**Kick-off: crop spraying quadcopter, 80 L**

Farm machinery dealers want a large liquid sprayer that flies, for spraying contractors working on wet, steep or small fields. The dealers also repair it, so wearing parts must come off with ordinary hand tools. Plan for 300 a year. It is a middle-priced working machine: cost matters, but a lost day in the season matters more.

**Flight**
- 80 L (80 kg) of liquid; 70 kg empty with battery, so 150 kg at take-off.
- Total thrust at least 1.6 times the loaded weight. Structure good for a quarter more than a rotor's greatest thrust.
- Five minutes' hover with a full tank.
- Power at 66.6 V nominal, from 18-cell packs, to suit the dealers' chargers.
- Follows terrain, detects obstacles and sends a picture to the pilot.

**Spraying**
- 20 L/min in total, with droplet size adjustable in flight independently of flow.
- The pilot sees how much liquid is left.

**Handling**
- Ready to fly within a 4 m square. Stowed on a trailer bed 1.2 m wide and 2.5 m long.
- One person stows it, changes the battery and takes out the empty tank, all without tools.
- It must know whether it is safely set up before take-off.
- 100 mm of clearance over stubble between the feet. Landings at three times the loaded weight.
- Two places at the front for customers' accessories of up to 0.5 kg each.

**Environment**
0 to 45 °C, dust, pesticides and liquid fertiliser, and a hose-down every evening.

**Making it**
We are a small maker with machining, sheet metal, welding, plastics and assembly in house. Within reach are the usual suppliers of castings, forgings, extrusions, mouldings, printed parts, composites, springs, coatings, circuit boards and drive components.

## Design

**What 80 litres asks of the rotors**

I size the lift for 160 kg, because I don't trust the 70 kg empty mass yet. That is 1,570 N, or 392 N a rotor. The 4 m square allows large propellers. With 1,600 mm ones (63 inch), rotor axes 1,820 mm apart across and 1,665 mm along, the machine covers 3.42 x 3.27 m and neighbouring tips clear each other by at least 65 mm.

I expect each propeller to lift 720 N at 2,200 rpm for 47 N m. Hover then needs 392/720 x 47 = 25.6 N m at about 1,620 rpm. Four rotors take 4 x 25.6 x 170 rad/s = 17.4 kW. At 86% drive efficiency that is about 305 A from 66.6 V. A 40 Ah pack, used to 80%, lasts 6.3 minutes. A 48 inch propeller would need 1.31 times the power and last only 4.8 minutes. An 1,800 mm one would need an eighth more torque, or 53 N m at full thrust, which the motor below can't give.

The motor is a direct-drive outrunner, 40 rpm/V or 0.24 N m/A, rated 29 N m and 48 N m at peak. A reducer would allow a smaller motor, but adds gears to maintain in dust. I buy the stator and magnets and make the housing and the rotor, which runs on two 6004 bearings. The rim of the rotor cap has 24 slots and works as a fan, drawing air up through the windings.

The hub teeters. On a rigid hub, lift that moves 40 mm off the axis puts 720 N x 40 mm = 29 N m on bearings 28 mm apart, about 1 kN, every turn. The teeter is free to 6.5 degrees, then meets rubber buffers, and at 8 degrees a ledge. Each blade pulls 0.36 kg x 0.34 m x (230 rad/s)² = 6.5 kN. Its 10 mm shoulder screw carries that in double shear at 41 MPa, between two 7075 plates.

**Getting 3.4 m onto a 1.2 m trailer**

The arms fold horizontally. If all four lay at one height, the folded pairs would want the same space. Side by side, they would add over 100 mm a side and use up the trailer's width. So the front arms sit at 680 mm and the rear ones at 565 mm, and the front pair folds back over the rear pair. Folded, with blades stowed and levers shut, the machine is about 0.98 m wide and 2.16 m long.

Arm tubes are bought carbon, 60 x 56 mm. Aluminium of that size would add 1.5 kg in all. At the design load of 720 x 1.25 = 900 N, the front tube sees 900 x 750 mm / 5,114 mm³ = 132 MPa where it leaves its sleeve.

The hinge gets 900 N x 0.9 m = 810 N m. Prying on the upper edge of an 80 mm high joint, that is about 20 kN of pull, shared by a 12 mm fold pin and a lock on the other side. A screwed collar would be cheaper, but takes several turns in gritty gloves and doesn't show whether it is tight. I use an over-centre lever, whose roller drops into a hook on the fixed half. An eccentric sets it to about 3 kN of preload. A sprung catch holds the lever, and a proximity sensor sees the roller only when it is home.

**The frame between tank and arms**

Two side beams and two cross beams, 100 x 30 x 2 mm 6063 box, meet in four corner posts. Each joint has four M6 bolts through bonded spacers and two spring pins against slip. A post needs a hollow body, two forks and a thick angled face, all constant along its length, so it is sawn from an extrusion. Two dies serve four posts, since a length turned end for end gives the other hand. Milling them from solid would waste most of the metal.

Hinge halves, yokes and motor housings are milled or turned: 1,200 a year of each doesn't justify forging dies. Flat plates and brackets are laser cut. Covers, nozzle shells and pipe tees are injection moulded, with draft and even walls.

Each landing hoop is a 30 x 2 mm 6061 tube, bent soft, welded into sleeves under the leg plates, then heat-treated to T6. A landing at three times the weight puts about 1,100 N on a rear foot, 157 mm off the leg's sleeve: 173 N m / 1,155 mm³ = 150 MPa, against a yield of about 240. The rail between the feet is raised, and its underside is 119 mm up.

**Liquid, and getting it out again**

The tank is rotationally moulded polyethylene, 3.5 mm thick; blow-moulding tools cost too much for 300. Its shrinkage scatters, so everything screwed to its shoulders, sides, back and top has slots with 3 mm of travel. The 22 threaded inserts sit in blind bosses that leave the wall unbroken. Two rails rest on four load cells, which weigh the liquid.

The battery could stand on top, which would help the balance. It would then have to come off before the tank could be filled or lifted, and the machine would be over 1.2 m tall. I put it in a cradle behind the rear beam. The hand that lifts it also squeezes the bar that frees its latches. A switch behind each latch tells the pack whether it is home. If one isn't, and less than 10 A flows for 2 seconds, the pack turns itself off. Standing takes about 1 A and idling about 6 A, so a loose pack goes off before take-off. The empty machine hovers at 305 x (78/160)^1.5 = 104 A, and flies level at 10 m/s on about 70% of that, or 73 A. Sinking at 3 m/s, the most that the flight controller allows, saves 78 x 9.81 x 3 = 2.3 kW, or 40 A. That leaves about 33 A, so a latch switch that fails in flight doesn't drop it.

Pressure nozzles tie droplet size to flow, so I choose four spinning discs. Bringing 6 L/min to the rim takes 0.1 kg/s x (0.035 m)² x 1,257 rad/s = 0.154 N m at 12,000 rpm, from a motor rated 0.17 N m. The liquid cools that motor on its way to the disc. Two self-priming pumps of 12 L/min feed the discs.

**Leads, assembly and service**

Each arm has a pair of 16 mm² leads, running through post and hinge; those of the front arms also run through the side beams. A coil inside the tube pays out 120 mm as the arm folds. A sealed plug at the hinge lets a dealer change a whole arm; the rear arms have a push-in hose union beside it. There are no separate arm fuses, because a blown one would drop the machine.

Frame and landing gear go together first, then cradle and bus bars, bench-built arms, nose electronics, tank, propellers and battery. The tank lifts out after pulling four ball lock pins, two self-closing couplings and the plugs of the frame's leads.

**Verdicts**

- *80 L:* to be tested. I calculate about 81 L to the brim, and the scatter of the moulding's shrinkage could use up that margin, so the tank has to grow a little before its mould is made.
- *70 kg empty, 150 kg at take-off:* missed. I estimate 78 kg before cables. Until weight comes out, a 150 kg take-off allows about 70 L. Will the buyer accept that, or 160 kg at take-off, for which the lift is sized? Either leaves 2 kg for cables and the changes below; whatever they weigh beyond that comes off the liquid. The copper of the arms' 16 mm² leads, some 12 m, nearly uses it up, so the 80 L stays open even at 160 kg until more weight comes out of the frame.
- *Thrust:* 4 x 720 / 1,570 = 1.8 by calculation, of which 1.6 can be used in level flight, since the rear rotors carry more; to be tested.
- *Quarter more than greatest thrust:* the tube's 132 MPa is under half of the 300 or so that even an all-round carbon layup bears. I estimate 190 MPa in a post with the present arms, against 240; longer rear arms load their posts more, so that has to be worked out again, and then tested. The hinge isn't shown to hold: its 20 kN is far above the lock's preload, so the joint opens, and what hook, roller and fold pin then bear, fatigue included, has to be worked out.
- *Hover:* 6.3 minutes calculated; to be tested.
- *66.6 V, 18 cells:* met.
- *Terrain, obstacles, picture:* two radars and two cameras fitted; to be tested.
- *20 L/min:* pumps and discs are rated for 24; flow through the hoses and droplet range to be tested.
- *Liquid left:* load cells and a level float; accuracy to be tested.
- *4 m square and trailer bed:* met with the present arms, at 3.42 x 3.27 m and 0.98 x 2.16 m; the longer rear arms called for below must keep within both.
- *Stowing, battery and tank without tools:* met, since no step needs one. Whether one person manages every step easily, with an estimated 90 N at the lock lever and a 17 kg battery, is to be tested.
- *Safe set-up:* missed in part. Each arm's lock has its sensor, the pack turns itself off unless both its latches are home, and a strapped rotor blocks take-off, but nothing senses the tank's pins. Each pin needs a sensor that blocks take-off until it is home. Its place and its lead have to be worked out, and so does its socket, since all eight of the spray hub are taken.
- *Clearance:* met, 119 mm under the rails and 136 mm under the radar.
- *Landing:* the tube passes by calculation with the feet where they are now; welds, leg plates and posts to be tested.
- *Accessories:* met, by two 5 mm plates that hang from the front beam. Three times 0.5 kg, or 15 N, square to a plate at its tip screw gives 15 N x 126 mm / 67 mm³ = 28 MPa, against a yield of over 150 for any of the frame's alloys.
- *Heat, chemicals, washing:* to be tested.
- *Ordinary hand tools:* met for bolted parts; pressed, bonded and welded ones, such as bushes and motor bearings, are replaced as units with the part that holds them.
- *Cost:* not costed.

**Tail-heavy in flight, nose-heavy when folded**

The battery's place has a price. The centre of mass lies about 100 mm behind the rotor centre with a full tank, so the rear rotors carry 56% and hover at 28.7 N m of their 29. That margin is too thin for a hot day. Longer rear arms, swept further back, must bring the rotor centre back to the centre of mass; their reach, hinge load, spread and stowed length have to be worked out. Folding also has an order: one side at a time, front arm first. With both rear arms folded first and no pack or tank aboard, the machine tips on its nose. The front feet must stand further forward to keep it upright in any order of folding, and the rear ones further back, since with longer rear arms it could tip on its tail once both front arms are folded; how far, and the landing load on all four feet, has to be worked out. Only pivot friction holds the folded blades, so four soft straps with hand buckles come in the box. On the road one goes over each pair and under its own motor mount, which also keeps the rotor from turning. Before take-off the flight controller turns each rotor at 400 rpm. That takes 25.6 x (400/1,620)² = 1.6 N m, and the torque is held to 3 N m, or 50 N on a strap 60 mm off the axis. A rotor whose speed controller doesn't report that speed, because it is still strapped, blocks take-off.

The longer rear arms, the moved feet, the larger tank, the straps and the sensors of the tank's pins aren't in the model that follows yet, and they hold up its release, as do the hinge's sums; the weight awaits the buyer's answer.

design.py (build123d, millimetres) builds the pieces and their assembly, and ends with product, the parts list, where each made piece names the folder of its shop programs. Its other words: bodies: what moves as one, the first standing still; joins: how the copies of a body hold; joints: a tree, each at 0 in the pose drawn; stops: copies that meet at the end of a range; followers: pushed along until they touch; springs: their two ends; cables: drawn only; order: each copy with the way it comes from, and how far; show: about six seconds of the product at work; bends: pressed aside as the other moves; limbs: a latch, tab or flap that bends as part of its piece; carries: the load of its use; yearly: how many are made in a year; spec: the ratings, loads, sizes and flows of such a product; drives: what moves each axis; tools: tool points with their payload; balances: it walks, flies, swims or balances. Part 1 of 6:

FILE: design.py
"""Crop spraying quadcopter: 80 L tank, four folding arms, 63 inch propellers."""

from collections import namedtuple
from functools import cache
from math import acos, cos, degrees, radians, sin, tan

from build123d import *
from build123d.topology import topo_explore_connected_faces


def sind(angle):
    return sin(radians(angle))


def cosd(angle):
    return cos(radians(angle))


def tand(angle):
    return tan(radians(angle))


def polar(radius, angle):
    return radius * cosd(angle), radius * sind(angle)


BOTH = (1, -1)
X, Y, Z = Vector(1, 0, 0), Vector(0, 1, 0), Vector(0, 0, 1)
UP, DOWN = (Align.CENTER, Align.CENTER, Align.MIN), (Align.CENTER, Align.CENTER, Align.MAX)
PITCH = {3: 0.5, 4: 0.7, 5: 0.8, 6: 1, 8: 1.25, 10: 1.5, 12: 1.75}  # ISO metric coarse
CLEAR = {3: 3.4, 4: 4.5, 5: 5.5, 6: 6.6, 8: 9, 10: 10.5}
CORE = {3: 2.5, 4: 3.3, 5: 4.2, 6: 5, 8: 6.8, 10: 8.5, 12: 10.2}
LEAD = 0.5  # lead-in chamfer
CORNER_R, ROOT_R = 1.5, 0.75  # inside corners of the moulded shells: between walls, and at the roots of bosses
Bore = namedtuple("Bore", "at along d depth kind fine", defaults=["drill", None])  # kind: drill, flat, ream or tap; fine: a thread's pitch, if not coarse

# ---- Layout: each end of the frame has a left and a right arm
End = namedtuple("End", "rotor_y height sweep reach fold beam_y post_z post_top fork_y face leg_y splay")
FRONT = End(rotor_y=-835, height=680, sweep=-47, reach=900, fold=140.6, beam_y=-204, post_z=590, post_top=720, fork_y=96, face=50, leg_y=-120, splay=20)
# A rear post ends 2 mm below its hinge, so that the knuckle swings clear of the leg plate
REAR = End(rotor_y=830, height=565, sweep=40, reach=820, fold=130, beam_y=298, post_z=523, post_top=690, fork_y=70, face=40, leg_y=305, splay=29)
ROTOR_X = 910
TUBE_D, TUBE_BORE = 60, 56

# ---- Centre frame
BEAM_X, BEAM_Z, BEAM_W, BEAM_H, BEAM_WALL = 210, 640, 30, 100, 2
FORK_X, FORK_L, FORK_PLAY, FORK_PLAIN, FORK_TAPPED = 35, 42, 0.1, 3.4, 7.4
FORK_GAP = BEAM_W / 2 + FORK_PLAY
FORK_IN, FORK_OUT = FORK_GAP + FORK_PLAIN, FORK_GAP + FORK_TAPPED
FORK_BOLTS = [(along, z) for along in (12, 32) for z in (-38, 38)]
FORK_PIN, FORK_PINS = (8, 40), [(22, z) for z in (-28, 28)]  # spring pins through both flanges and the beam, so that the joint cannot slip
BEAM_SPACER = (6.4, 10, BEAM_W)  # bonded through both walls, so that the bolts clamp on solid metal
POST_WALL, POST_FACE, POST_BOSS, POST_CAP = 3, 10, 12, 3
POST_FLANK, POST_GUSSET, POST_GUSSET_R = 5, 45, 4  # the two walls that carry a front post's face, and each post's gusset behind the fold pin
SIDE_BEAM_Y = (FRONT.beam_y + FRONT.fork_y, REAR.beam_y - REAR.fork_y)
SIDE_BEAM_L, CROSS_BEAM_L = SIDE_BEAM_Y[1] - SIDE_BEAM_Y[0], 2 * (BEAM_X - FORK_X)
CABLE_WAY, CABLE_Z, HEAD_WAY = 25, 648, 13
HANGER_T, HANGER_W, HANGER_L = 5, 16, 137
CLIP_T, CLIP_DROP, CLIP_FOOT, CLIP_SCREWS = 20, 48, 14, (0, 18)  # sprung forks for the folded arms, screwed on below the harness
JAW_ROOT, JAW_T, JAW_LIP, JAW_SWING = (20, 7), 16, 22, 3.5  # each jaw gives 8 mm, and the pair holds 135 N
CLIP_Y = {FRONT: 155, REAR: -50}

# ---- Landing gear
LEG_D, LEG_WALL, LEG_BEND, LEG_LEAN, LEG_RISE = 30, 2, 68, 10, 60  # the radius is the least that the tube bears
FOOT_X, FOOT_D, FOOT_ARC, RAIL_HEIGHT = 347, 42, 36, 115
LEG_PLATE, LEG_SLEEVE_D, LEG_SLEEVE_WALL, LEG_SLEEVE_L, LEG_END_GAP = 8, 38, 3.9, 55, 10
LEG_MITRE = {end: degrees(acos(cosd(LEG_LEAN) * cosd(end.splay))) for end in (FRONT, REAR)}
BAR_D, BAR_WALL, BAR_Z, BAR_SHORT = 28, 1.5, 257, 22
BAR_X = FOOT_X - (BAR_Z - FOOT_D / 2) * tand(LEG_LEAN)
TEE_WALL, TEE_LEG, TEE_BAR, TEE_GAP, TEE_PAD, TEE_BOLTS = 3.5, 56, 90, 0.3, 19, (0, 38, 72)
TEE_ANGLE = sum(90 - degrees(acos(sind(LEG_LEAN) * cosd(end.splay))) for end in (FRONT, REAR)) / 2
TEE_FLARE = 0.2  # of the bore at both mouths, so that one tee takes the front and the rear legs
COLLAR_T, COLLAR_WALL, COLLAR_SLIT, COLLAR_EAR = 8, 4.5, 6, 6
BAR_LUG, BAR_LUG_SCREW, BAR_CLAMP_X = 6, 25, (-79, -62, 66, 133)

# ---- Radars
RADAR_D, RADAR_L, RADAR_AT, RADAR_PCD, RADAR_HOLDER_T = 94, 112, (-18, -71), 56, 27
RADAR_X = (BAR_CLAMP_X[0] + BAR_CLAMP_X[1]) / 2
RADAR_BOLTS = [(RADAR_AT[0] + x, RADAR_AT[1] + y) for x, y in (polar(RADAR_PCD / 2, a) for a in (30, 150, 270))]
GRID_X, GRID_W, GRID_T, GRID_TOP, GRID_LOW, GRID_DEEP, GRID_HOLE, GRID_PITCH = 108, 102, 3, -33, -76, 64, 12, 18
GROUND_RADAR, GROUND_RADAR_SCREW = (84, 52, 12), 30

# ---- Arm hinge: x along the arm from the joint face, y toward the fold pin
HINGE_H, HINGE_HALF, HINGE_BASE_T, HINGE_L = 80, 38, 24, 56
FOLD_Y, FOLD_PIN, FOLD_EYE, FOLD_EYE_H, FOLD_RELIEF = 54, 12, 15, 46, 5.5
FOLD_BUSH = (12, 14, 12, 20)  # bore, outside, length, flange
FOLD_GAP = FOLD_EYE_H + 2.2
HINGE_BOLTS = [(y, z) for y in (18, -30) for z in (29, -29)]
HINGE_SINK, HINGE_WAY, KNUCKLE_WAY, HINGE_EDGE = 9, 32, 54, -42
HINGE_DOWEL, HINGE_DOWELS = (6, 16), [(-10, z) for z in (32, -32)]  # they set the base upright on its post
FITTED = 6.1  # holes of the M6 screws that clock the tube and the motor
WAY_Y, WAY_SEAT, WAY_SEAT_DEPTH, WAY_FLANGE, WAY_SCREW = 7, (33, 48), 6, 3, 20  # the arm's socket, sunk in the joint face
WAY_SOCKET_L, WAY_PLUG_D, WAY_PLUG_IN, WAY_PLUG_OUT = 28, 28, 17, 12
UNION_Y, UNION_D, UNION_L, UNION_SUNK, ARM_HOSE = -19, 15, 38, 1, 10  # the hose of a rear arm has its own way and coupling beside the socket
CONDUIT_D, CONDUIT_TO = 21, 160  # corrugated conduit NW 17 round the arm's leads
ARM_LANES = {"plus": (0, 4), "minus": (0, -4), "signal": (5.5, 0), "aerial": (-5.5, 0), "hose": (UNION_Y - WAY_Y, 0)}  # from the socket's axis
SENSOR_D, SENSOR_L, SENSOR_GAP, SENSOR_EAR, SENSOR_WAY = 8, 50, 1, 10, 10  # M8 x 1, in an ear of the base; it sees the roller only when that is home
LEVER_AT, ECCENTRIC_AT, ECCENTRIC_D, ECCENTRIC_THROW = (22, -66), (46, -65), 14, 1  # the eccentric rests 1 mm past centre; its throw takes up the lock's play, preload and wear
ROLLER_D, ROLLER_L, ECCENTRIC_COLLAR, ECCENTRIC_BORE = 16, 20, 7, 8.1  # two dry bushes on the eccentric roll into the hook
ECCENTRIC_BOLT = (ECCENTRIC_AT[0], ECCENTRIC_AT[1] - ECCENTRIC_THROW)
# The hook takes 3 kN of preload and up to 7 kN
FINGER_H, FINGER_T, FINGER_ROOT, HOOK_T, HOOK_LIP = 30, 18, 8, 15, 4
LOCK_LUG_H, LOCK_LUG_R, LOCK_LUG_FOOT, LOCK_PIN = 47, 9, (5, 42), 8
LEVER_T, LEVER_GAP, LEVER_WEB_Y, LEVER_WEB, LEVER_EDGE, LEVER_SWING = 3, LOCK_LUG_H + 0.6, -68, (82, 160), -47, 82
LEVER_EYE, LEVER_TAIL = 11, 6
GRIP_X, GRIP, GRIP_SCREWS = 124, (72, 32, 2), (29, 11)
KEEPER_X, KEEPER_NECK, KEEPER_RIM, KEEPER_GAP, KEEPER_H = 118, 11, 18, 9, 13
CATCH_AT, CATCH_W, CATCH_PIN, CATCH_SWING, CATCH_BACK = (126, -58), 34.6, 4, 12, -2.7  # 1 mm of end play between the bent cheeks
CATCH_SPACER, CATCH_PLAY = (4.2, 8, 6), 0.8
SPRING_X, SPRING_D, SPRING_WIRE, SPRING_SEAT, SPRING_FREE = 20, 6, 0.6, 3.5, 15
SPRING_L = CATCH_AT[1] + CATCH_BACK + SPRING_SEAT - LEVER_WEB_Y
SLEEVE_D, SLEEVE_X, SLEEVE_L, SLEEVE_BOLT_X = 68, 8, 142, 34  # its screws end within the wall, so that the bore stays smooth for the leads

# ---- Motor mount and cover: x along the arm from the rotor axis, z from the tube's axis
MOUNT_X, MOUNT_WALL, MOUNT_TOP, MOUNT_TABLE, MOUNT_HALF, MOUNT_PAD = (-62, 34), 3.5, 55, 7, 50, 38
MOUNT_STEP, MOUNT_SPIGOT, MOUNT_KEY_X, MOUNT_PINCH_X, MOUNT_PINCH_Z = (-32, 36), 2, -52, (-30, 18), -41
MOTOR_BOLTS = [polar(50, a) for a in (60, 120, 240, 300)]
COVER_X, COVER_HALF, COVER_LOW, COVER_WALL, COVER_SCREW_X = (-40, 68), 43, -55, 2.5, -8
COVER_SIDE = [(COVER_X[0] - 1, -70), (COVER_X[0] + 6, 30), (-30, 38), (31, 38), (46, 54)]
COVER_SLOT = (44, 9, 36)  # width, height, place
COVER_SCOOP = [((0, 28, COVER_LOW), (0, 7, -3)), ((18, 34, -42), (-5, 4, -3))]  # its bevel and its end: a point, and the way that the face looks

# ---- Motor, from the underside of its base
BELL_D, RIM_D, MOTOR_H, BASE_T = 163, 185, 66, 9
BEARING = (20, 42, 12)  # 6004
BEARING_SEAT, JOURNAL, MOUNT_PILOT = BEARING[1] / 2 - 0.01, BEARING[0] / 2 + 0.005, BEARING[1] / 2 - 0.05  # radii: N7, tight to 60 C and bonded for more; 0.01 tight; a loose pilot
BEARING_Z, TOWER_H, TOWER_LIP = (MOUNT_SPIGOT, 30), 46, 37
STATOR_SEAT, STATOR_D, STATOR_Z, STATOR_H, SLOTS, POLES = 100, 149.4, 17, 25, 36, 42
WINDOW_R, INLET_R, SPOKE_W, SLOT_FROM = (24.5, 47.5), (56, 77), 5, 57  # air comes in through the base and rises through the stator's slots
FAN_SLOTS, FAN_SLOT_W = 24, 12  # the rim is a centrifugal fan, which throws it out
RING_BORE, RING_Z, MAGNET_T, CAP_SPIGOT, CAP_WEB_Z = 158.2, (13, 52), 3.7, 6, 61
SHAFT_FLANGE, SHAFT_FLANGE_T, SHAFT_PILOT, SHAFT_BORE = 54, 7, 20, 14
YOKE_BOLTS = [polar(21, a) for a in (45, 135, 225, 315)]

# ---- Teetering hub, from the top of the motor, and blades
YOKE_L, YOKE_W, YOKE_BASE, YOKE_EAR, YOKE_SHOULDER = 62, 66, 8, 14, 22
YOKE_FLUTE_X, YOKE_FLUTE_W, YOKE_FLUTE = 19, 12, 4
TEETER_Z, TEETER_PIN, TEETER_BUSH, TEETER_SWING = 38.5, 8, (8, 10, 7.5, 15), 8
TEETER_WASHER, TEETER_FLOAT = (6.4, 12, 1.6), 0.2  # the nut draws its washer onto the pin's shoulder, which stands clear of the ear
BLADE_X, BLADE_ROOT, BLADE_BOLT, BLADE_WASHER, BLADE_NECK = 55, 14, 10, (10.5, 36, 2.5), 23
BLADE_EYE = 22.5  # it takes 6.5 kN at 2200 rpm, by fibres that run round its steel bush
NUT_WASHER = (8.4, 16, 1.6)  # the blade's ISO 7379 screw is shorter in the shoulder than its stack, so that the nut sets the friction
HUB_W, HUB_PLATE, HUB_END = 44, 6, 20
HUB_H, YOKE_GAP = BLADE_ROOT + 2 * BLADE_WASHER[2], HUB_W + 2.2
HUB_BOLTS = [(x, y) for x in (20, -20) for y in (13, -13)]
HUB_FACE = HUB_H / 2 + HUB_PLATE
BUFFER_X, BUFFER_D, BUFFER_STEM, BUFFER_SWING = 19, 12, 5, 6.5  # the hub meets a buffer first, and then a ledge of the yoke
BUFFER_H = TEETER_Z - YOKE_BASE - HUB_FACE / cosd(BUFFER_SWING) - (BUFFER_X + BUFFER_D / 2) * tand(BUFFER_SWING)
LEDGE_W, LEDGE_Z = 4, TEETER_Z - HUB_FACE / cosd(TEETER_SWING) - YOKE_L / 2 * tand(TEETER_SWING)
BLADE_FROM, BLADE_STEP = 25, 45
BLADE_ROWS = [  # at even steps from the pivot: leading edge, trailing edge, pitch angle, thickness, rise
    (19, -19, 0, 11, 0.5), (22, -29, 10, 12.5, 1.5), (28, -46, 18, 12.5, 4), (33, -56, 20.5, 12, 7.5), (35, -58, 20.5, 11.5, 11), (36, -56, 19.5, 10.5, 14.5),
    (35, -53, 18, 9.8, 18), (34, -49, 17, 9, 21.5), (32, -45, 15.5, 8.4, 25), (30, -41, 14.5, 7.8, 28.5), (28, -37, 13.5, 7.2, 32), (26, -33, 12.5, 6.6, 35),
    (24, -30, 12, 6, 38), (21, -27, 11.5, 5.4, 40.5), (17, -25, 11, 4.8, 42), (8, -26, 10.5, 4.2, 42), (-12, -32, 10, 3, 39)]
AEROFOIL = [(0.97, 0.22), (0.88, 0.38), (0.7, 0.5), (0.45, 0.46), (0.2, 0.29), (0.05, 0.14)]  # chord from the tail, half thickness

# ---- Speed controller: x along the arm, z away from the tube
ESC_X, ESC_L, ESC_W, ESC_H, ESC_ROOM, ESC_LID, ESC_FOOT = -172, 160, 86, 34, 20, 2, 42
ESC_BOLTS = [(x, y) for x in (62, -62) for y in (37, -37)]
ESC_END, ESC_END_H, FIN_GAP, FIN_DEPTH = 55, 28, 5, 11
FIN_X = [-46, -39] + [-10 + 7 * k for k in range(9)]
PHASE_Y, PHASE_Z, ESC_WAY_X, ESC_WAY = (17, 0, -17), 11, -36, 28
PHASE_THREAD, PHASE_PIN, PHASE_IN, PHASE_BOOT = 12, 8, 24, (13, 14)  # each plug is screwed into the case, M12 x 1, and stands 17 deep in its socket
PHASE_SOCKET, PHASE_SOCKET_X = (18, 12, 13), 64
ESC_PLUG_D, ESC_PLUG_L, ESC_PLUG_NOSE, ESC_SOCKET_H = 24, 57, (20, 10), 14  # the supply's plug, which stands in the tube
ESC_FLANGE, ESC_FLANGE_SCREW, ESC_SLEEVE = (32, 52, 3), 20, (ESC_PLUG_D - 0.4, ESC_WAY - 0.1, 14)  # its flange seals on the lid, and two screws hold it home
ESC_BOARD_SCREWS = [(x, s * y) for x, y in ((-30, 23), (51.5, 24)) for s in BOTH]  # under solid fins
ESC_LAND, ESC_GASKET, ESC_FOAM = 8, 1, 1.5  # lands round the screws limit the gasket's squeeze to a third
ESC_SOCKET_Z = ESC_LID + ESC_ROOM - 2 - ESC_SOCKET_H
ESC_LAMP = (10, 50, 5, -73)  # width, length, height, place

# ---- Y holder: x along the arm, y up, z across; nozzle: z up from its flange
Y_X, Y_WALL, Y_DEEP, Y_GAP, Y_COLLAR, WHIP_X = -152, 3, 20, 0.2, 48, -276
Y_OUTLINE = [(21, -20), (21, -52), (27, -64), (27, -88), (21, -100), (21, -140), (112, -198), (94, -236), (12, -190)]
Y_KNOB, Y_KNOB_D, Y_KNOB_H, Y_SOCKET_D, Y_LIP, WHIP_FOOT = -76, 24, 4, 61, 4, (44, 16, 10)
HOSE_WAY, HOSE_SLEEVE = 24, (21, 23.9, 19)
Y_SCREWS, Y_BOLT, Y_BOLT_FACE = [(12, -50), (12, -118), (62, -192)], 15, 32  # the bolt goes through the tube, above its axis
NOZZLE_AT, NOZZLE_TILT, NOZZLE_D, NOZZLE_FLANGE, NOZZLE_L, NOZZLE_WALL = (110, -224), 18, 50, 54, 66, 2.5
NOZZLE_DUCT_X, NOZZLE_DUCT, NOZZLE_DUCT_TOP, NOZZLE_INLET_Z, NOZZLE_SCREW = 19.2, 4.2, -28, -42, 9
# The liquid cools the disc motor: it flows round the can, between two O-rings, and leaves over a standpipe on the far side. 40 W warm the can by about 15 K
DISC_MOTOR, JACKET_RING, JACKET_GLAND, JACKET_COLLAR, JACKET_LID_Z = (28, 70), 2, (31.1, 2.7), (34.6, 4), (-2.5, 6)
DISC_D, DISC_WALL, DISC_Z, DISC_SHAFT, DISC_FLAT, DISC_RIBS = 70, 2, -78, 6, 2.5, 36
FEED_R, FEED_WALL, FEED_H, FEED_JETS, FEED_JET, FEED_JET_R = (12.2, 23), 1.4, 5, 12, 1.5, 15  # a ring channel feeds the disc all round
VALVE_STEM, ARM_BARB, NOZZLE_BARB = 12, (7.5, 5.5), (6, 4)  # barbs: outside, bore

# ---- Tank: corner centres of its two rounded bodies, seen from the front and from the side
TANK_WALL, TANK_SEAT_Z, TANK_TOP, TANK_LOW = 3.5, 728, 850, 250
BELLY_R, SHOULDER_R = 40, 30
TANK_WIDEST = TANK_SEAT_Z + SHOULDER_R
BELLY_FRONT = [(98, TANK_LOW + BELLY_R), (141, 395), (144, TANK_WIDEST)]
BELLY_SIDE = [(-95, TANK_WIDEST), (-78, 305), (60, TANK_LOW + BELLY_R), (232, TANK_LOW + BELLY_R), (232, TANK_WIDEST)]
SHOULDER_FRONT = [(226, TANK_WIDEST), (222, 780), (108, TANK_TOP - SHOULDER_R)]
SHOULDER_SIDE = [(-133, TANK_WIDEST), (-128, 787), (20, TANK_TOP - SHOULDER_R), (270, TANK_TOP - SHOULDER_R), (274, TANK_WIDEST)]
TANK_BACK = BELLY_SIDE[-1][0] + BELLY_R
NICHE_X, NICHE_Y, NICHE_W, NICHE_TOP = 128, 120, 110, 470
BEAD_X, BEAD_Y, BACK_BEAD_X = 195, -5, 88  # beads that stiffen the sides and the back
CHIN_HALF, CHIN_Y, CHIN_TOP = 72, -128, 348  # the shallow step under the pads
NECK_Y, NECK_D, NECK_H, NECK_MOUTH, NECK_PITCH = 160, 90, 28, 76, 3  # filler
CAP_WALL, CAP_GASKET, GASKET_RUBBER, STRAINER_RIM, STRAINER_SEAT, VENT_STEM = 3, 2.5, 3, 1.5, (80, 2), 12
CAP_GROOVE = (89.2, 3.2)  # keeps the gasket in the cap
OUTLET_Y, FLOAT_Y, FLOOR_HOLE, FLANGE_PILOT, FLANGE_HOLE = NICHE_Y, 195, 29, 27.6, 7  # ISO 273 coarse, for the scatter of the moulded bosses
FLANGE_W, FLANGE_SCREW, FLANGE_GASKET = 54, 19, (FLANGE_PILOT + 0.4, 37, 2)  # outlet and float are screwed on from outside; the inserts' heads limit the squeeze to a quarter
CELL, CELL_Y, CELL_PAD, CELL_FOOT = (20, 110, 26), (-52, 202), 24, (70, 102)  # beam load cells: size, free ends, and load pad and screws from that end
TANK_RAIL, TANK_RAIL_L, TANK_RAIL_Y, TANK_RAIL_SEAT, TANK_RAIL_DROP = (30, 4), 300, sum(CELL_Y) / 2, 90, 22  # an angle under each shoulder, which rests on the load pads
TANK_RAIL_PLAY, TANK_PIN = 0.5, (6, 25, 7)  # four ball lock pins keep it there: diameter, grip and tip
INSERT_D, INSERT_RIM, INSERT_HEAD, INSERT_L = 9, 13, 1.5, 12  # M6 inserts, melted into blind moulded bosses: the wall behind them is unbroken
BEAM_INSERT_THREAD, CELL_Z = (-7.5, -14), BEAM_Z + BEAM_H / 2 + INSERT_HEAD  # a cell stands on the heads of two rivet nuts, so that its free end can dip
HANDLE_Y, HANDLE_L, HANDLE_H, HANDLE_SCREW, HANDLE_FOOT = 258, 228, 66, 98, 8
SEAT_SLOT = 3  # rails, handle, pump plates, meter and hub have slots for the tank's screws, since its shrinkage scatters
PUMP_Z, PUMP_PLATE, PUMP_SCREW, PUMP_SEAT = 372, 4, (26, 0), (0, 62)
METER_Z, METER_SCREW, HUB_Z, HUB_SCREW = 335, 48, 510, 52
Recess = namedtuple("Recess", "half y top")  # both are sunk in the tank's back, so that they pass the rear beam when it is lifted out
HUB_RECESS, METER_RECESS, RECESS_R = Recess(76, TANK_BACK - 15, 574), Recess(54, TANK_BACK - 27, 404), 14

# ---- Nose pod: x across, y up, z forward from the seam. Rows: z, width, height, corner radius
NOSE_Z, NOSE_WALL, NOSE_BACK, NOSE_GASKET, GASKET_FOAM, WIPER_T = 628, 3, 18, 2, 3, 1.5
NOSE_SPACER = (4.2, 8, NOSE_GASKET)
NOSE_Y = FRONT.beam_y - FORK_OUT - NOSE_BACK
NOSE_BODIES = [
    (0, [(0, 320, 166, 38), (78, 315, 161, 36), (108, 266, 140, 27)]),
    (-2, [(0, 114, 204, 16), (117, 108, 197, 14), (128, 90, 182, 10)]),
    (3, [(0, 418, 94, 16), (38, 412, 88, 14), (46, 398, 78, 10)])]
VENT_X, VENT_W, VENT_SCREWS, VENT_CELLS = 168, 11, (25, -19), [(21.5, 15.5), (6.1, 9.2)]  # cells between the slats: from the middle, and height
BALL_D, BALL_Z, LENS_D, LENS_Y = 66, 117, 16, 67
BAND_PANEL, BAND_LINE, BAND_DIMPLE, CHIN_VENT, CHIN_VENT_Y = (76, 168), (1.2, 0.6), (22, LENS_Y + 8), (16, 4), -94.5
NOSE_BOLTS, NOSE_PORT = [(x, y) for x in (192, -192) for y in (26, -20)], (192, 3)
NOSE_BOSS_Z, PORT_HOLE, GLAND_HOLE = -6, 16, 12.3
NOSE_GLANDS = {"obstacle radar": (-98, -66), "spray hub": (-72, -66), "terrain radar": (78, -66)}
RIM_SCREWS = [(s * x, y) for s in BOTH for x, y in ((34, 93), (34, -97), (110, 76), (114, -76))]  # from behind, so that no span of the seal is over 100 long
RIM_BOSS, RIM_BOSS_H, RIM_BOSS_PAD, RIM_BOSS_WALL, RIM_BOSS_DRAFT = 7.2, 15, (14, 2.4), 3.9, 1.6  # cemented to the shell's wall, where a boss of its own would lock the core
PILOT_AT, PILOT_SIZE, PILOT_SCREWS = (-98, 8), (84, 96, 32), (34, 56)
DAMPER, DAMPER_NECK, DAMPER_SLEEVE, DAMPER_WASHER, PILOT_EAR = (10, 5), 7, (3.1, 4.5), (3.2, 9, 0.8), (14, 18, 3)  # each ear floats between two gel bushes; its screw tightens on a sleeve
DAMPER_L, PILOT_Z = 2 * DAMPER[1] + PILOT_EAR[2], NOSE_BOSS_Z + DAMPER_WASHER[2] + DAMPER[1]
PILOT_PORTS = {name: (13 * (n - 2.5), 36) for n, name in enumerate(["left satellite", "right satellite", "flight controller", "motor signals", "radio", "supply"])}  # upright on its top
BOARD_AT, BOARD_SIZE, BOARD_SCREWS = (98, 8), (92, 112, 1.6), (41, 51)
PLUG_NAMES = ["front right lock", "front left lock", "rear right lock", "rear left lock", "front right arm", "front left arm", "rear right arm", "rear left arm",
              "obstacle radar", "terrain radar", "spray hub", "camera", "motor signals", "flight controller", "supply"]
PLUG_COLUMNS, PLUG_ROWS = (33, 12, -9, -30), [(36, 12, -12, -36)] * 3 + [(27, -6, -32)]  # latching Micro-Fit 3.0 sockets on the hub board, with room for a thumb on each latch
PLUG_AT = dict(zip(PLUG_NAMES, [(x, y) for x, rows in zip(PLUG_COLUMNS, PLUG_ROWS) for y in rows]))
BRIDGE_W, BRIDGE_HALF, BRIDGE_TOP, BRIDGE_FOOT, BRIDGE_T, BRIDGE_SCREWS = 64, 48, 66, 70, 2, (24, 62)
CONVERTER, CONVERTER_X, CONVERTER_SCREW, GIMBAL_SCREW = (28, 60, 24), 15, 36, 22
HARNESS_CLAMP, HARNESS_WALL, HARNESS_X, HARNESS_TOP = (10, 32, 6), 1.2, (-165, 0, 165), (22, 45)  # three on the floor, and two on the camera's bridge
MAST_AT, MAST_D, MAST_H, AERIAL_D, AERIAL_H, AERIAL_STUD, MAST_WAY = (-10, 9), 56, 46, 38, 52, 24, 12
MAST_SCREWS = [polar(22, a) for a in (60, 240)]
MAST_FLUTES, MAST_FLUTE_D, MAST_FLUTE_R, MAST_FLUTE_Z = 16, 10, 32, 12

# ---- Battery, cradle and bus bars
BATTERY, CRADLE_T, CRADLE_FLOOR, CRADLE_PLAY, CRADLE_LIP = (200, 150, 372), 2.5, 430, 0.5, 26
CRADLE_HALF, CRADLE_TOP = BATTERY[0] / 2 + CRADLE_PLAY, BEAM_Z + BEAM_H / 2 - CRADLE_FLOOR
CRADLE_DEEP = BATTERY[1] + 2 * CRADLE_T + 6
CRADLE_BOLTS = [(x, z) for x in (118, -118) for z in (30, -30)]
LATCH_Z, LATCH_W, LATCH_H, CRADLE_WINDOW = 225, 44, 16, (90, 140, 110)
LATCH_PLAY, LATCH_BITE, LATCH_TRAVEL, LATCH_T = 1.5, 4.5, 5.5, 11  # the windows leave three times the room that case, floor and bend stray by
BATTERY_HANDLE, RELEASE_T, RELEASE_W, RELEASE_X = (54, 38, 50), 6, 12, (56, 84)  # the hand that lifts the pack squeezes a bar, which draws both latches in
GUIDE, GUIDE_Y, GUIDE_Z, GUIDE_PLAY, GUIDE_SCREWS = (12, 248, 8), -56, 12, 0.15, (18, 110, 205)  # both stand ahead of the middle, so that the pack goes in one way round only
SOCKET, SOCKET_SCREW, SOCKET_STUD, STUD_L, BUS_COVER_SCREW, CLINCH_HOLE = (92, 64, 18), 55, 18, 17, 44, 5.4
CONTACT, CONTACT_X, CONTACT_PLAY = (40, 4, 30), 23, (1.6, 0.8)  # two blades and two studs a pole; the slots have more play than the guides
BUS_L, BUS_W, BUS_T, BUS_LUGS = 104, 30, 6, [(x, y) for x in (42, -42) for y in (8, -8)]
BUS_COVER, BUS_WALL, BUS_SLIM, BUS_DRAINS, BUS_SEAL = (150, 106, 46), 2.5, 5.6, (56, 40), (72, 34, 3)  # the walls lean 3.4 degrees, for the shut-offs of the slots


# ---------------------------------------------------------------- features that recur
def outline(points, plane=Plane.XY, radius=0):
    """A polygon on a plane, with its corners rounded if a radius is given."""
    with BuildSketch(plane) as sketch:
        Polygon(*points, align=None)
        if radius:
            fillet(sketch.vertices(), radius)
    return sketch.sketch


def mirrored(half):
    """A right half, completed by its left one."""
    return [*half, *[(-x, y) for x, y in reversed(half)]]


def inset(points, wall):
    """The same polygon, with every side moved in by a wall."""
    ring = [Vector(p) for p in points]
    sides = [(b - a).normalized() for a, b in zip(ring, ring[1:] + ring[:1])]
    sense = 1 if sum(a.cross(b).Z for a, b in zip(ring, ring[1:] + ring[:1])) > 0 else -1
    return [p + Z.cross(a + b) * (sense * wall / (1 + a.dot(b))) for p, a, b in zip(ring, sides[-1:] + sides, sides)]


def half_section(profile):
    """Points (radius, z), to be revolved about z."""
    return outline(profile, Plane.XZ)


def sleeve_profile(bore, outside, length, lead=0.3):
    r, R = bore / 2, outside / 2
    return [(r + lead, 0), (R - lead, 0), (R, lead), (R, length - lead), (R - lead, length), (r + lead, length), (r, length - lead), (r, lead)]


def folded(points, thickness, plane):
    """The section of a strip along its middle line, bent at right angles on a radius of one thickness."""
    with BuildSketch(plane) as sketch:
        with BuildLine():
            FilletPolyline(*points, radius=1.5 * thickness)
        trace(line_width=thickness)
    return sketch.sketch


def slab(z, width, height, radius, at=(0, 0)):
    """A rounded rectangle at a height, for lofts."""
    with BuildSketch(Plane.XY.offset(z)) as sketch:
        with Locations(at):
            RectangleRounded(width, height, radius)
    return sketch.sketch


def toward(at, way):
    """A place whose z points that way."""
    return Plane(Vector(at), z_dir=Vector(way)).location


def corners(half_x, half_y, about=(0, 0)):
    return [(about[0] + sx * half_x, about[1] + sy * half_y) for sx in BOTH for sy in BOTH]


def core_and_pitch(hole):
    return (hole.d - hole.fine, hole.fine) if hole.fine else (CORE[hole.d], PITCH[hole.d])


def drill(holes):
    """Cuts holes in the piece being built. Threads stand at their major diameter, over a deeper core hole."""
    tools = []
    for hole in holes:
        r, depth = hole.d / 2, hole.depth
        section = [(0, 0), (r, 0), (r, depth)]
        if hole.kind == "tap":
            core, pitch = core_and_pitch(hole)
            r = core / 2
            section += [(r, depth), (r, depth := depth + 3 * pitch)]
        section.append((0, depth + 0.6 * r * (hole.kind in ("drill", "tap"))))
        tools.append(toward(hole.at, hole.along) * Solid.revolve(Face(Wire.make_polygon([(x, 0, z) for x, z in section])), 360, Axis.Z))
    add(tools, mode=Mode.SUBTRACT)


def lead_in(at, along, d):
    with Locations(toward(at, along)):
        Cone(d / 2 + LEAD, d / 2, LEAD, align=UP, mode=Mode.SUBTRACT)


def other_hand(shape, about=Plane.YZ):
    with BuildPart() as piece:
        add(shape)
        mirror(about=about, mode=Mode.REPLACE)
    return piece.part


def drafted_rod(radius, way, start, end):
    """A round body in the parting plane, whose end faces lean in toward +z."""
    with BuildPart() as rod:
        with Locations(toward(way * (start - 2), way)):
            Cylinder(radius, end - start + 4, align=UP)
        for at, out in ((start, -way), (end, way)):
            split(bisect_by=Plane(way * at, z_dir=out + Z * tand(1)), keep=Keep.BOTTOM)
    return rod.part


def creases(body, inward=True):
    """A body's sharp edges that fold inward, or else those that stand out."""
    found = []
    for edge in body.edges():
        at = edge @ 0.5
        faces = topo_explore_connected_faces(edge, body)
        a, b = Face(faces[0]).normal_at(at), Face(faces[-1]).normal_at(at)
        if a.get_angle(b) > 20 and body.is_inside(at + (a - b).normalized() * 0.05) == inward:
            found.append(edge)
    return ShapeList(found)


def blended_boss(root, tip, height, blend):
    """A drafted boss on a floor at z = 0, given by its radii."""
    with BuildPart() as boss:
        with BuildSketch(Plane.XZ) as section:
            Polygon((0, -1), (root + blend, -1), (root + blend, 0), (root, 0), (tip, height), (0, height), align=None)
            fillet(section.vertices().sort_by_distance((root, 0))[0], blend)
        revolve(axis=Axis.Z)
    return boss.part


def moulding(outside, inside, zone):
    """A shell: its outer body less its room, on one side of the parting."""
    with BuildPart() as piece:
        add(outside)
        add(zone, mode=Mode.INTERSECT)
        add(inside, mode=Mode.SUBTRACT)
    return piece.part


def above(z):
    return Solid.make_box(1200, 1200, 600, Plane((-600, -600, z)))


def below(z):
    return above(z - 600)


# ---------------------------------------------------------------- centre frame
def inward(end):
    """The sign of y from an end of the frame toward the other."""
    return 1 if end is FRONT else -1


def on_post(end, x, y):
    """A point of the right hinge, seen from its post's corner, with y toward the other end of the frame."""
    turn = -abs(end.sweep)
    x0 = ROTOR_X - BEAM_X + (x - end.reach) * cosd(turn)
    y0 = inward(end) * (end.rotor_y - end.beam_y) + (x - end.reach) * sind(turn)
    return x0 - y * sind(turn), y0 + y * cosd(turn)


def post_body(end):
    back = -HINGE_BASE_T
    return [(-FORK_X, -FORK_OUT), (10, -FORK_OUT), on_post(end, back, -end.face), on_post(end, back, 42), on_post(end, back - 18, 42),
            (FORK_IN, end.fork_y), (-FORK_OUT, end.fork_y), (-FORK_OUT, 44), (-FORK_X, 30)]


def post_bosses(end):
    return [(0, -12), (-15, 48), on_post(end, -HINGE_BASE_T - 9, 33)]


@cache
def post_section(end):
    """The extruded corner: a hollow body, a thick face for the hinge and a fork for each beam."""
    back = -HINGE_BASE_T
    with BuildSketch() as room:
        add(outline(inset(post_body(end), POST_WALL)))
        Polygon(*[on_post(end, x, y) for x, y in ((back, -60), (back, 60), (back - POST_FACE, 60), (back - POST_FACE, -60))], align=None, mode=Mode.SUBTRACT)
        with Locations((0, -FORK_GAP - 10)):  # the front wall takes the nose's threads; the rear one only has a foot under its boss
            Rectangle(200 if end is FRONT else POST_BOSS, 20, mode=Mode.SUBTRACT)
        with Locations(*post_bosses(end)):
            Circle(POST_BOSS / 2 + 0.5, mode=Mode.SUBTRACT)
        body, boss = [Vector(point) for point in post_body(end)], Vector(post_bosses(end)[2])
        if end is FRONT:
            flank = inset(body, POST_FLANK)
            for n in (1, 4):
                Polygon(body[n], body[n + 1], flank[n + 1], flank[n], align=None, mode=Mode.SUBTRACT)
        toe = body[4] + (body[5] - body[4]).normalized() * POST_GUSSET
        Polygon(boss, on_post(end, back, 33), body[3], body[4], toe, align=None, mode=Mode.SUBTRACT)
        fillet(room.vertices().sort_by_distance(boss + (toe - boss).normalized() * POST_BOSS / 2)[0], POST_GUSSET_R)
    with BuildSketch() as section:
        add(outline(post_body(end)))
        for side, flange in ((1, FORK_PLAIN), (-1, FORK_TAPPED)):
            middle = side * (FORK_GAP + flange / 2)
            with Locations((-FORK_X - FORK_L / 2, middle)):
                Rectangle(FORK_L, flange)
            with Locations((middle, end.fork_y + FORK_L / 2)):
                Rectangle(flange, FORK_L)
        for s in BOTH:  # lead-ins for the beams
            chamfer([section.vertices().sort_by_distance(tip)[0] for tip in ((-FORK_X - FORK_L, s * FORK_GAP, 0), (s * FORK_GAP, end.fork_y + FORK_L, 0))], 2 * LEAD)
        add(room.sketch.faces().sort_by(SortBy.AREA)[-1], mode=Mode.SUBTRACT)
    return section.sketch


def sensor_way(end):
    """Where the lock sensor's lead enters the post, square to the wall behind the sensor: the place, the way in and the wall."""
    _, corner, face, *_ = (Vector(point) for point in post_body(end))
    if end is REAR:
        return Vector(-14, -FORK_OUT), Y, POST_WALL
    side = (corner - face).normalized()
    return face + side * (2 - ECCENTRIC_AT[1] - end.face), side.cross(Z), POST_FLANK


def post_holes(end):
    top, beam, arm = end.post_top - end.post_z, BEAM_Z - end.post_z, end.height - end.post_z
    into = (*polar(-1, -abs(end.sweep)), 0)
    holes = []
    for along, z in FORK_BOLTS:
        holes += [Bore((FORK_IN, end.fork_y + along, beam + z), -X, CLEAR[6], FORK_PLAIN + 1), Bore((-FORK_GAP, end.fork_y + along, beam + z), -X, 6, FORK_TAPPED + 2, "tap"),
                  Bore((-FORK_X - along, FORK_IN, beam + z), -Y, CLEAR[6], FORK_PLAIN + 1), Bore((-FORK_X - along, -FORK_GAP, beam + z), -Y, 6, FORK_TAPPED + 2, "tap")]
    for along, z in FORK_PINS:
        holes += [Bore((FORK_IN, end.fork_y + along, beam + z), -X, FORK_PIN[0], FORK_IN + FORK_OUT + 1), Bore((-FORK_X - along, FORK_IN, beam + z), -Y, FORK_PIN[0], FORK_IN + FORK_OUT + 1)]
    holes += [Bore((*on_post(end, -HINGE_BASE_T, y), arm + z), into, HINGE_DOWEL[0], POST_FACE + 1, "ream") for y, z in HINGE_DOWELS]
    holes += [Bore((*on_post(end, -HINGE_BASE_T, y), arm + z), into, 8, POST_FACE + 3, "tap") for y, z in HINGE_BOLTS]
    holes += [Bore((*on_post(end, -HINGE_BASE_T, y), arm), into, d, POST_FACE + 1) for y, d in [(WAY_Y, HINGE_WAY)] + [(UNION_Y, UNION_D + 0.5)] * (end is REAR)]
    at, along, wall = sensor_way(end)
    holes += [Bore((at.X, at.Y, arm), along, SENSOR_WAY, wall + 1)]
    holes += [Bore((0, end.fork_y, CABLE_Z - end.post_z), -Y, CABLE_WAY, POST_WALL + 1), Bore((-FORK_X, 0, beam), X, 16, POST_WALL + 1)]
    holes += [Bore((x, y, 0), Z, 6, 14, "tap") for x, y in post_bosses(end)]
    holes += [Bore((x, y, top), -Z, 6, 10, "tap") for x, y in post_bosses(end)[1:]]
    if end is FRONT:
        holes += [Bore((x - BEAM_X, -FORK_OUT, NOSE_Z + y - end.post_z), Y, 5, FORK_TAPPED + 2, "tap") for x, y in NOSE_BOLTS if x > 0]
        holes += [Bore((NOSE_PORT[0] - BEAM_X, -FORK_OUT, NOSE_Z + NOSE_PORT[1] - end.post_z), Y, PORT_HOLE, FORK_TAPPED + 1)]
    return holes


@cache
def corner_post(end):
    with BuildPart() as post:
        extrude(post_section(end), end.post_top - end.post_z)
        drill(post_holes(end))
    return post.part


def make_front_right_post():
    return corner_post(FRONT)


def make_front_left_post():
    return other_hand(corner_post(FRONT))


def make_rear_left_post():
    return corner_post(REAR)


def make_rear_right_post():
    return other_hand(corner_post(REAR))


def post_cap(end):
    with BuildPart() as cap:
        with BuildSketch():
            add(outline(post_body(end), radius=2))
            with Locations(*post_bosses(end)[1:]):
                Circle(POST_BOSS / 2 + 1)
            if end is FRONT:
                with Locations(MAST_AT):
                    Circle(MAST_D / 2)
            make_hull()
            with Locations(*post_bosses(end)[1:]):
                Circle(CLEAR[6] / 2, mode=Mode.SUBTRACT)
            if end is FRONT:
                with Locations(MAST_AT):
                    Circle(MAST_WAY / 2, mode=Mode.SUBTRACT)
                    with Locations(*MAST_SCREWS):
                        Circle(CLEAR[4] / 2, mode=Mode.SUBTRACT)
        extrude(amount=POST_CAP)
    return cap.part


def make_front_cap():
    return post_cap(FRONT)


def make_rear_cap():
    return post_cap(REAR)


def clip_z(end):
    """The height of the first screw of the clip that holds the folded arm of that end."""
    return end.height - inward(end) * CLIP_DROP


SIDE_BEAM_SEATS = [Bore((BEAM_W / 2, y, z), -X, BEAM_SPACER[1] + 0.1, BEAM_W + 1) for along, z in FORK_BOLTS for y in (along, SIDE_BEAM_L - along)]
SIDE_BEAM_HOLES = SIDE_BEAM_SEATS + [Bore((BEAM_W / 2, CLIP_Y[end] - SIDE_BEAM_Y[0], clip_z(end) - inward(end) * y - BEAM_Z), -X, 3.8, BEAM_W + 1) for end in (FRONT, REAR) for y in CLIP_SCREWS]
SIDE_BEAM_INSERTS = [Bore((0, y + s * along - SIDE_BEAM_Y[0], BEAM_H / 2), -Z, INSERT_D, BEAM_WALL + 1) for y, s in zip(CELL_Y, BOTH) for along in CELL_FOOT]
SIDE_BEAM_HOLES += SIDE_BEAM_INSERTS + [Bore((BEAM_W / 2, y, z), -X, FORK_PIN[0], BEAM_W + 1) for along, z in FORK_PINS for y in (along, SIDE_BEAM_L - along)]
CROSS_BEAM_SEATS = [Bore((s * (CROSS_BEAM_L / 2 - along), BEAM_W / 2, z), -Y, BEAM_SPACER[1] + 0.1, BEAM_W + 1) for along, z in FORK_BOLTS for s in BOTH]
CROSS_BEAM_HOLES = CROSS_BEAM_SEATS + [Bore((x, s * BEAM_W / 2, z), -s * Y, d, BEAM_WALL + 1) for x, z in CRADLE_BOLTS for s, d in ((1, CLEAR[6]), (-1, HEAD_WAY))]
CROSS_BEAM_HOLES += [Bore((s * (CROSS_BEAM_L / 2 - along), BEAM_W / 2, z), -Y, FORK_PIN[0], BEAM_W + 1) for along, z in FORK_PINS for s in BOTH]


def make_side_beam():
    with BuildPart() as beam:
        with BuildSketch(Plane.XZ):
            Rectangle(BEAM_W, BEAM_H)
            Rectangle(BEAM_W - 2 * BEAM_WALL, BEAM_H - 2 * BEAM_WALL, mode=Mode.SUBTRACT)
        extrude(amount=-SIDE_BEAM_L)
        drill(SIDE_BEAM_HOLES)
    return beam.part


def make_cross_beam():
    with BuildPart() as beam:
        with BuildSketch(Plane.YZ):
            Rectangle(BEAM_W, BEAM_H)
            Rectangle(BEAM_W - 2 * BEAM_WALL, BEAM_H - 2 * BEAM_WALL, mode=Mode.SUBTRACT)
        extrude(amount=CROSS_BEAM_L / 2, both=True)
        drill(CROSS_BEAM_HOLES)
    return beam.part


HANGER_SPAN = FORK_BOLTS[2][0] - FORK_BOLTS[0][0]
HANGER_HOLES = [Bore((0, 11 - HANGER_L, HANGER_T), -Z, 4, HANGER_T + 2, "tap")]


def make_hanger():
    """The flat accessory hanger beside the nose; it shares two bolts of the front beam."""
    w = HANGER_W / 2
    with BuildPart() as hanger:
        with BuildSketch():
            add(outline([(-w, 9), (-w, -HANGER_L), (w, -HANGER_L), (w, -78), (HANGER_SPAN + w, -56), (HANGER_SPAN + w, 9)], radius=3))
            with Locations((0, 0), (HANGER_SPAN, 0)):
                Circle(CLEAR[6] / 2, mode=Mode.SUBTRACT)
            with Locations((12, -52)):
                Circle(5, mode=Mode.SUBTRACT)
        extrude(amount=HANGER_T)
        drill(HANGER_HOLES)
    return hanger.part


CLIP_REACH = on_post(REAR, 0, FOLD_Y)[0] + FOLD_Y - BEAM_W / 2
CLIP_HOLES = [Bore((CLIP_FOOT, y, 0), -X, 5, CLIP_FOOT + 1) for y in CLIP_SCREWS]
JAW_HEAD = [(-22, 20), (20, JAW_LIP), (22, JAW_LIP), (30, 28.5), (30, 34), (6, 39), (-12, 38)]  # from the tube's axis: seat, lip, lead-in and back


def make_arm_clip():
    """Two long jaws, and between them a stem that stops the tube."""
    root_x, root_y = JAW_ROOT
    heel, toe = -CLIP_DROP - root_y - JAW_T, CLIP_SCREWS[1] + 8
    with BuildPart() as clip:
        with BuildSketch():
            Polygon((0, heel), (root_x, heel), (root_x, root_y + JAW_T - CLIP_DROP), (CLIP_FOOT, root_y + JAW_T + 6 - CLIP_DROP), (CLIP_FOOT, toe), (0, toe), align=None)
            jaw = [JAW_ROOT, *[(CLIP_REACH + x, y) for x, y in JAW_HEAD], (root_x, root_y + JAW_T)]
            for s in BOTH:
                Polygon(*[(x, s * y - CLIP_DROP) for x, y in jaw][::s], align=None)
            with Locations((CLIP_REACH / 2, -CLIP_DROP)):
                Rectangle(CLIP_REACH, root_y)
            with Locations(*[(root_x, s * 0.75 * root_y - CLIP_DROP) for s in BOTH]):
                Circle(root_y / 4, mode=Mode.SUBTRACT)
            with Locations((CLIP_REACH, -CLIP_DROP)):
                Circle(TUBE_D / 2, mode=Mode.SUBTRACT)
        extrude(amount=CLIP_T / 2, both=True)
        drill(CLIP_HOLES)
    return clip.part


MAST_PROFILE = [(16, 0), (MAST_D / 2 - 1, 0), (MAST_D / 2, 1), (MAST_D / 2, MAST_H - 12), (AERIAL_D / 2 + 1, MAST_H), (6, MAST_H), (6, MAST_H - AERIAL_STUD), (16, MAST_H - AERIAL_STUD)]
MAST_HOLES = [Bore((x, y, 0), Z, 4, 12, "tap") for x, y in MAST_SCREWS]


def make_antenna_mast():
    with BuildPart() as mast:
        revolve(half_section(MAST_PROFILE), Axis.Z)
        with Locations((0, 0, MAST_FLUTE_Z)):
            with PolarLocations(MAST_FLUTE_R, MAST_FLUTES):
                Cylinder(MAST_FLUTE_D / 2, MAST_H, align=UP, mode=Mode.SUBTRACT)
        drill(MAST_HOLES)
    return mast.part


# ---------------------------------------------------------------- landing gear
def hoop_plane(side):
    """x runs aft, y up the leaning hoop from the middle of its feet."""
    return Plane((side * FOOT_X, 0, FOOT_D / 2), x_dir=Y, z_dir=(cosd(LEG_LEAN), 0, side * sind(LEG_LEAN)))

def leg_top(end):
    """Where a leg's axis meets its plate, in the hoop's plane."""
    return Vector(end.leg_y, (end.post_z - LEG_PLATE - FOOT_D / 2) / cosd(LEG_LEAN))


def leg_way(end):
    return Vector(inward(end) * sind(end.splay), cosd(end.splay))


def leg_length(end):
    return (leg_top(end).Y - LEG_BEND * (1 + sind(end.splay))) / cosd(end.splay)


def foot_centre(end):
    return Vector(end.leg_y + inward(end) * (LEG_BEND * cosd(end.splay) - leg_length(end) * sind(end.splay)), LEG_BEND)


RISER_L = (RAIL_HEIGHT - 2 * LEG_BEND * (1 - cosd(LEG_RISE))) / sind(LEG_RISE)
RAIL_L = foot_centre(REAR).X - foot_centre(FRONT).X - 2 * (2 * LEG_BEND * sind(LEG_RISE) + RISER_L * cosd(LEG_RISE))
HOOP_START = leg_top(FRONT) - leg_way(FRONT) * LEG_END_GAP
HOOP_RUN = [(leg_length(FRONT) - LEG_END_GAP, 90 + FRONT.splay + LEG_RISE), (RISER_L, -LEG_RISE), (RAIL_L, -LEG_RISE), (RISER_L, 90 + REAR.splay + LEG_RISE),
            (leg_length(REAR) - LEG_END_GAP, 0)]  # straight, then bend


def bar_hole(end):
    """For the bolt of a crossbar's tee; wide enough for its slant on the right hoop and on the left one."""
    at = leg_top(end) - leg_way(end) * ((leg_top(end).Y - (BAR_Z - FOOT_D / 2) / cosd(LEG_LEAN)) / cosd(end.splay))
    across = Z.cross(leg_way(end))
    return Bore(at - across * LEG_D, across, 7 if end is FRONT else 8, 2 * LEG_D)


HOOP_HOLES = [bar_hole(end) for end in (FRONT, REAR)]


def make_landing_hoop():
    with BuildPart() as hoop:
        with BuildLine() as path:
            at, way = HOOP_START, -leg_way(FRONT)
            for straight, bend in HOOP_RUN:
                at = Line(at, at + way * straight) @ 1
                if bend:
                    arc = JernArc(at, way, LEG_BEND, bend)
                    at, way = arc @ 1, arc % 1
        with BuildSketch(Plane(HOOP_START, z_dir=leg_way(FRONT))):
            Circle(LEG_D / 2)
            Circle(LEG_D / 2 - LEG_WALL, mode=Mode.SUBTRACT)
        sweep(path=path.wire())
        drill(HOOP_HOLES)
    return hoop.part


def leg_sleeve(end):
    with BuildPart() as sleeve:
        with BuildSketch(Plane.XY.offset(-LEG_SLEEVE_L)):
            Circle(LEG_SLEEVE_D / 2)
            Circle(LEG_SLEEVE_D / 2 - LEG_SLEEVE_WALL, mode=Mode.SUBTRACT)
        extrude(amount=LEG_SLEEVE_L + LEG_SLEEVE_D)
        split(bisect_by=Plane((0, 0, 0), z_dir=(-sind(LEG_MITRE[end]), 0, cosd(LEG_MITRE[end]))), keep=Keep.BOTTOM)
    return sleeve.part


def make_leg_sleeve():
    return leg_sleeve(FRONT)


def make_rear_leg_sleeve():
    return leg_sleeve(REAR)


LEG_WINDOW, LEG_WINDOW_D = (-8, 16), 40


def leg_plate_holes(end):
    return [Bore((x, y, LEG_PLATE), -Z, CLEAR[6], LEG_PLATE + 1) for x, y in post_bosses(end)]


def leg_plate(end):
    leg = hoop_plane(1).from_local_coords(leg_top(end))
    leg_at = (leg.X - BEAM_X, inward(end) * (leg.Y - end.beam_y))
    with BuildSketch() as edge:
        add(outline(post_body(end)))
        with Locations(leg_at):
            Circle(LEG_SLEEVE_D / 2 + 8)
        with Locations(*post_bosses(end)):
            Circle(POST_BOSS / 2 + 2.5)
        make_hull()
    with BuildPart() as plate:
        with BuildSketch():
            add(edge.sketch)
            with Locations(LEG_WINDOW):  # for the harness at the rear, and a drain in front
                Circle(LEG_WINDOW_D / 2 if end is REAR else 10, mode=Mode.SUBTRACT)
            with Locations(leg_at):
                Circle(5, mode=Mode.SUBTRACT)  # vents the hoop for welding
        extrude(amount=LEG_PLATE)
        drill(leg_plate_holes(end))
    return plate.part


def make_front_leg_plate():
    return leg_plate(FRONT)


def make_rear_leg_plate():
    return leg_plate(REAR)


def foot_ring(d):
    return Solid.make_torus(LEG_BEND, d / 2)


def foot_zone():
    """The outer half of the bend, over the foot's arc."""
    with BuildPart() as zone:
        extrude(outline([(0, 0), polar(200, 270 - FOOT_ARC), polar(200, 270 + FOOT_ARC)]), 60, both=True)
        Cylinder(LEG_BEND + 0.5, 200, mode=Mode.SUBTRACT)
    return zone.part


def make_foot():
    return moulding(foot_ring(FOOT_D), foot_ring(LEG_D), foot_zone())


BAR_HOLES = [Bore((s * (BAR_X - x), 0, BAR_D / 2), -Z, CLEAR[5], BAR_D + 1) for x in TEE_BOLTS[1:] for s in BOTH]


def make_crossbar():
    with BuildPart() as bar:
        with BuildSketch(Plane.YZ):
            Circle(BAR_D / 2)
            Circle(BAR_D / 2 - BAR_WALL, mode=Mode.SUBTRACT)
        extrude(amount=BAR_X - BAR_SHORT, both=True)
        drill(BAR_HOLES)
    return bar.part


TEE_LEG_WAY = (sind(TEE_ANGLE), cosd(TEE_ANGLE), 0)


@cache
def tee_outside():
    leg, bar = LEG_D / 2 + TEE_WALL, BAR_D / 2 + TEE_WALL
    with BuildPart() as tee:
        add(drafted_rod(leg, Vector(TEE_LEG_WAY), -TEE_LEG / 2, TEE_LEG / 2))
        add(drafted_rod(bar, X, 0, TEE_BAR))
        with Locations(*[(x, 0, 10) for x in TEE_BOLTS]):
            Cone(7, 6, TEE_PAD - 10, align=UP)
            Cone(CLEAR[5] / 2, CLEAR[5] / 2 + 0.15, TEE_PAD - 10, align=UP, mode=Mode.SUBTRACT)
    return tee.part


@cache
def tee_inside():
    with BuildPart() as room:
        with Locations(*[toward((0, 0, 0), s * Vector(TEE_LEG_WAY)) for s in BOTH]):
            Cone(LEG_D / 2, LEG_D / 2 + TEE_FLARE, TEE_LEG / 2 + 5, align=UP)
        with Locations(toward((0, 0, 0), X)):
            Cylinder(BAR_D / 2, TEE_BAR + 5, align=UP)
    return room.part


@cache
def make_tee_half_a():
    return moulding(tee_outside(), tee_inside(), above(TEE_GAP))


def make_tee_half_b():
    return other_hand(make_tee_half_a(), Plane.XY)


def collar(tube_d):
    """A slit ring with two ears toward +y."""
    outer = tube_d / 2 + COLLAR_WALL
    with BuildSketch() as ring:
        Circle(outer)
        with Locations((0, outer)):
            RectangleRounded(COLLAR_SLIT + 2 * COLLAR_EAR, 20, 2)
        Circle(tube_d / 2 + 0.05, mode=Mode.SUBTRACT)
        with Locations((0, outer)):
            Rectangle(COLLAR_SLIT, 30, mode=Mode.SUBTRACT)
    return ring.sketch


def pinch_at(tube_d):
    return Vector(-COLLAR_SLIT / 2 - COLLAR_EAR, tube_d / 2 + COLLAR_WALL + 4.5, 0)
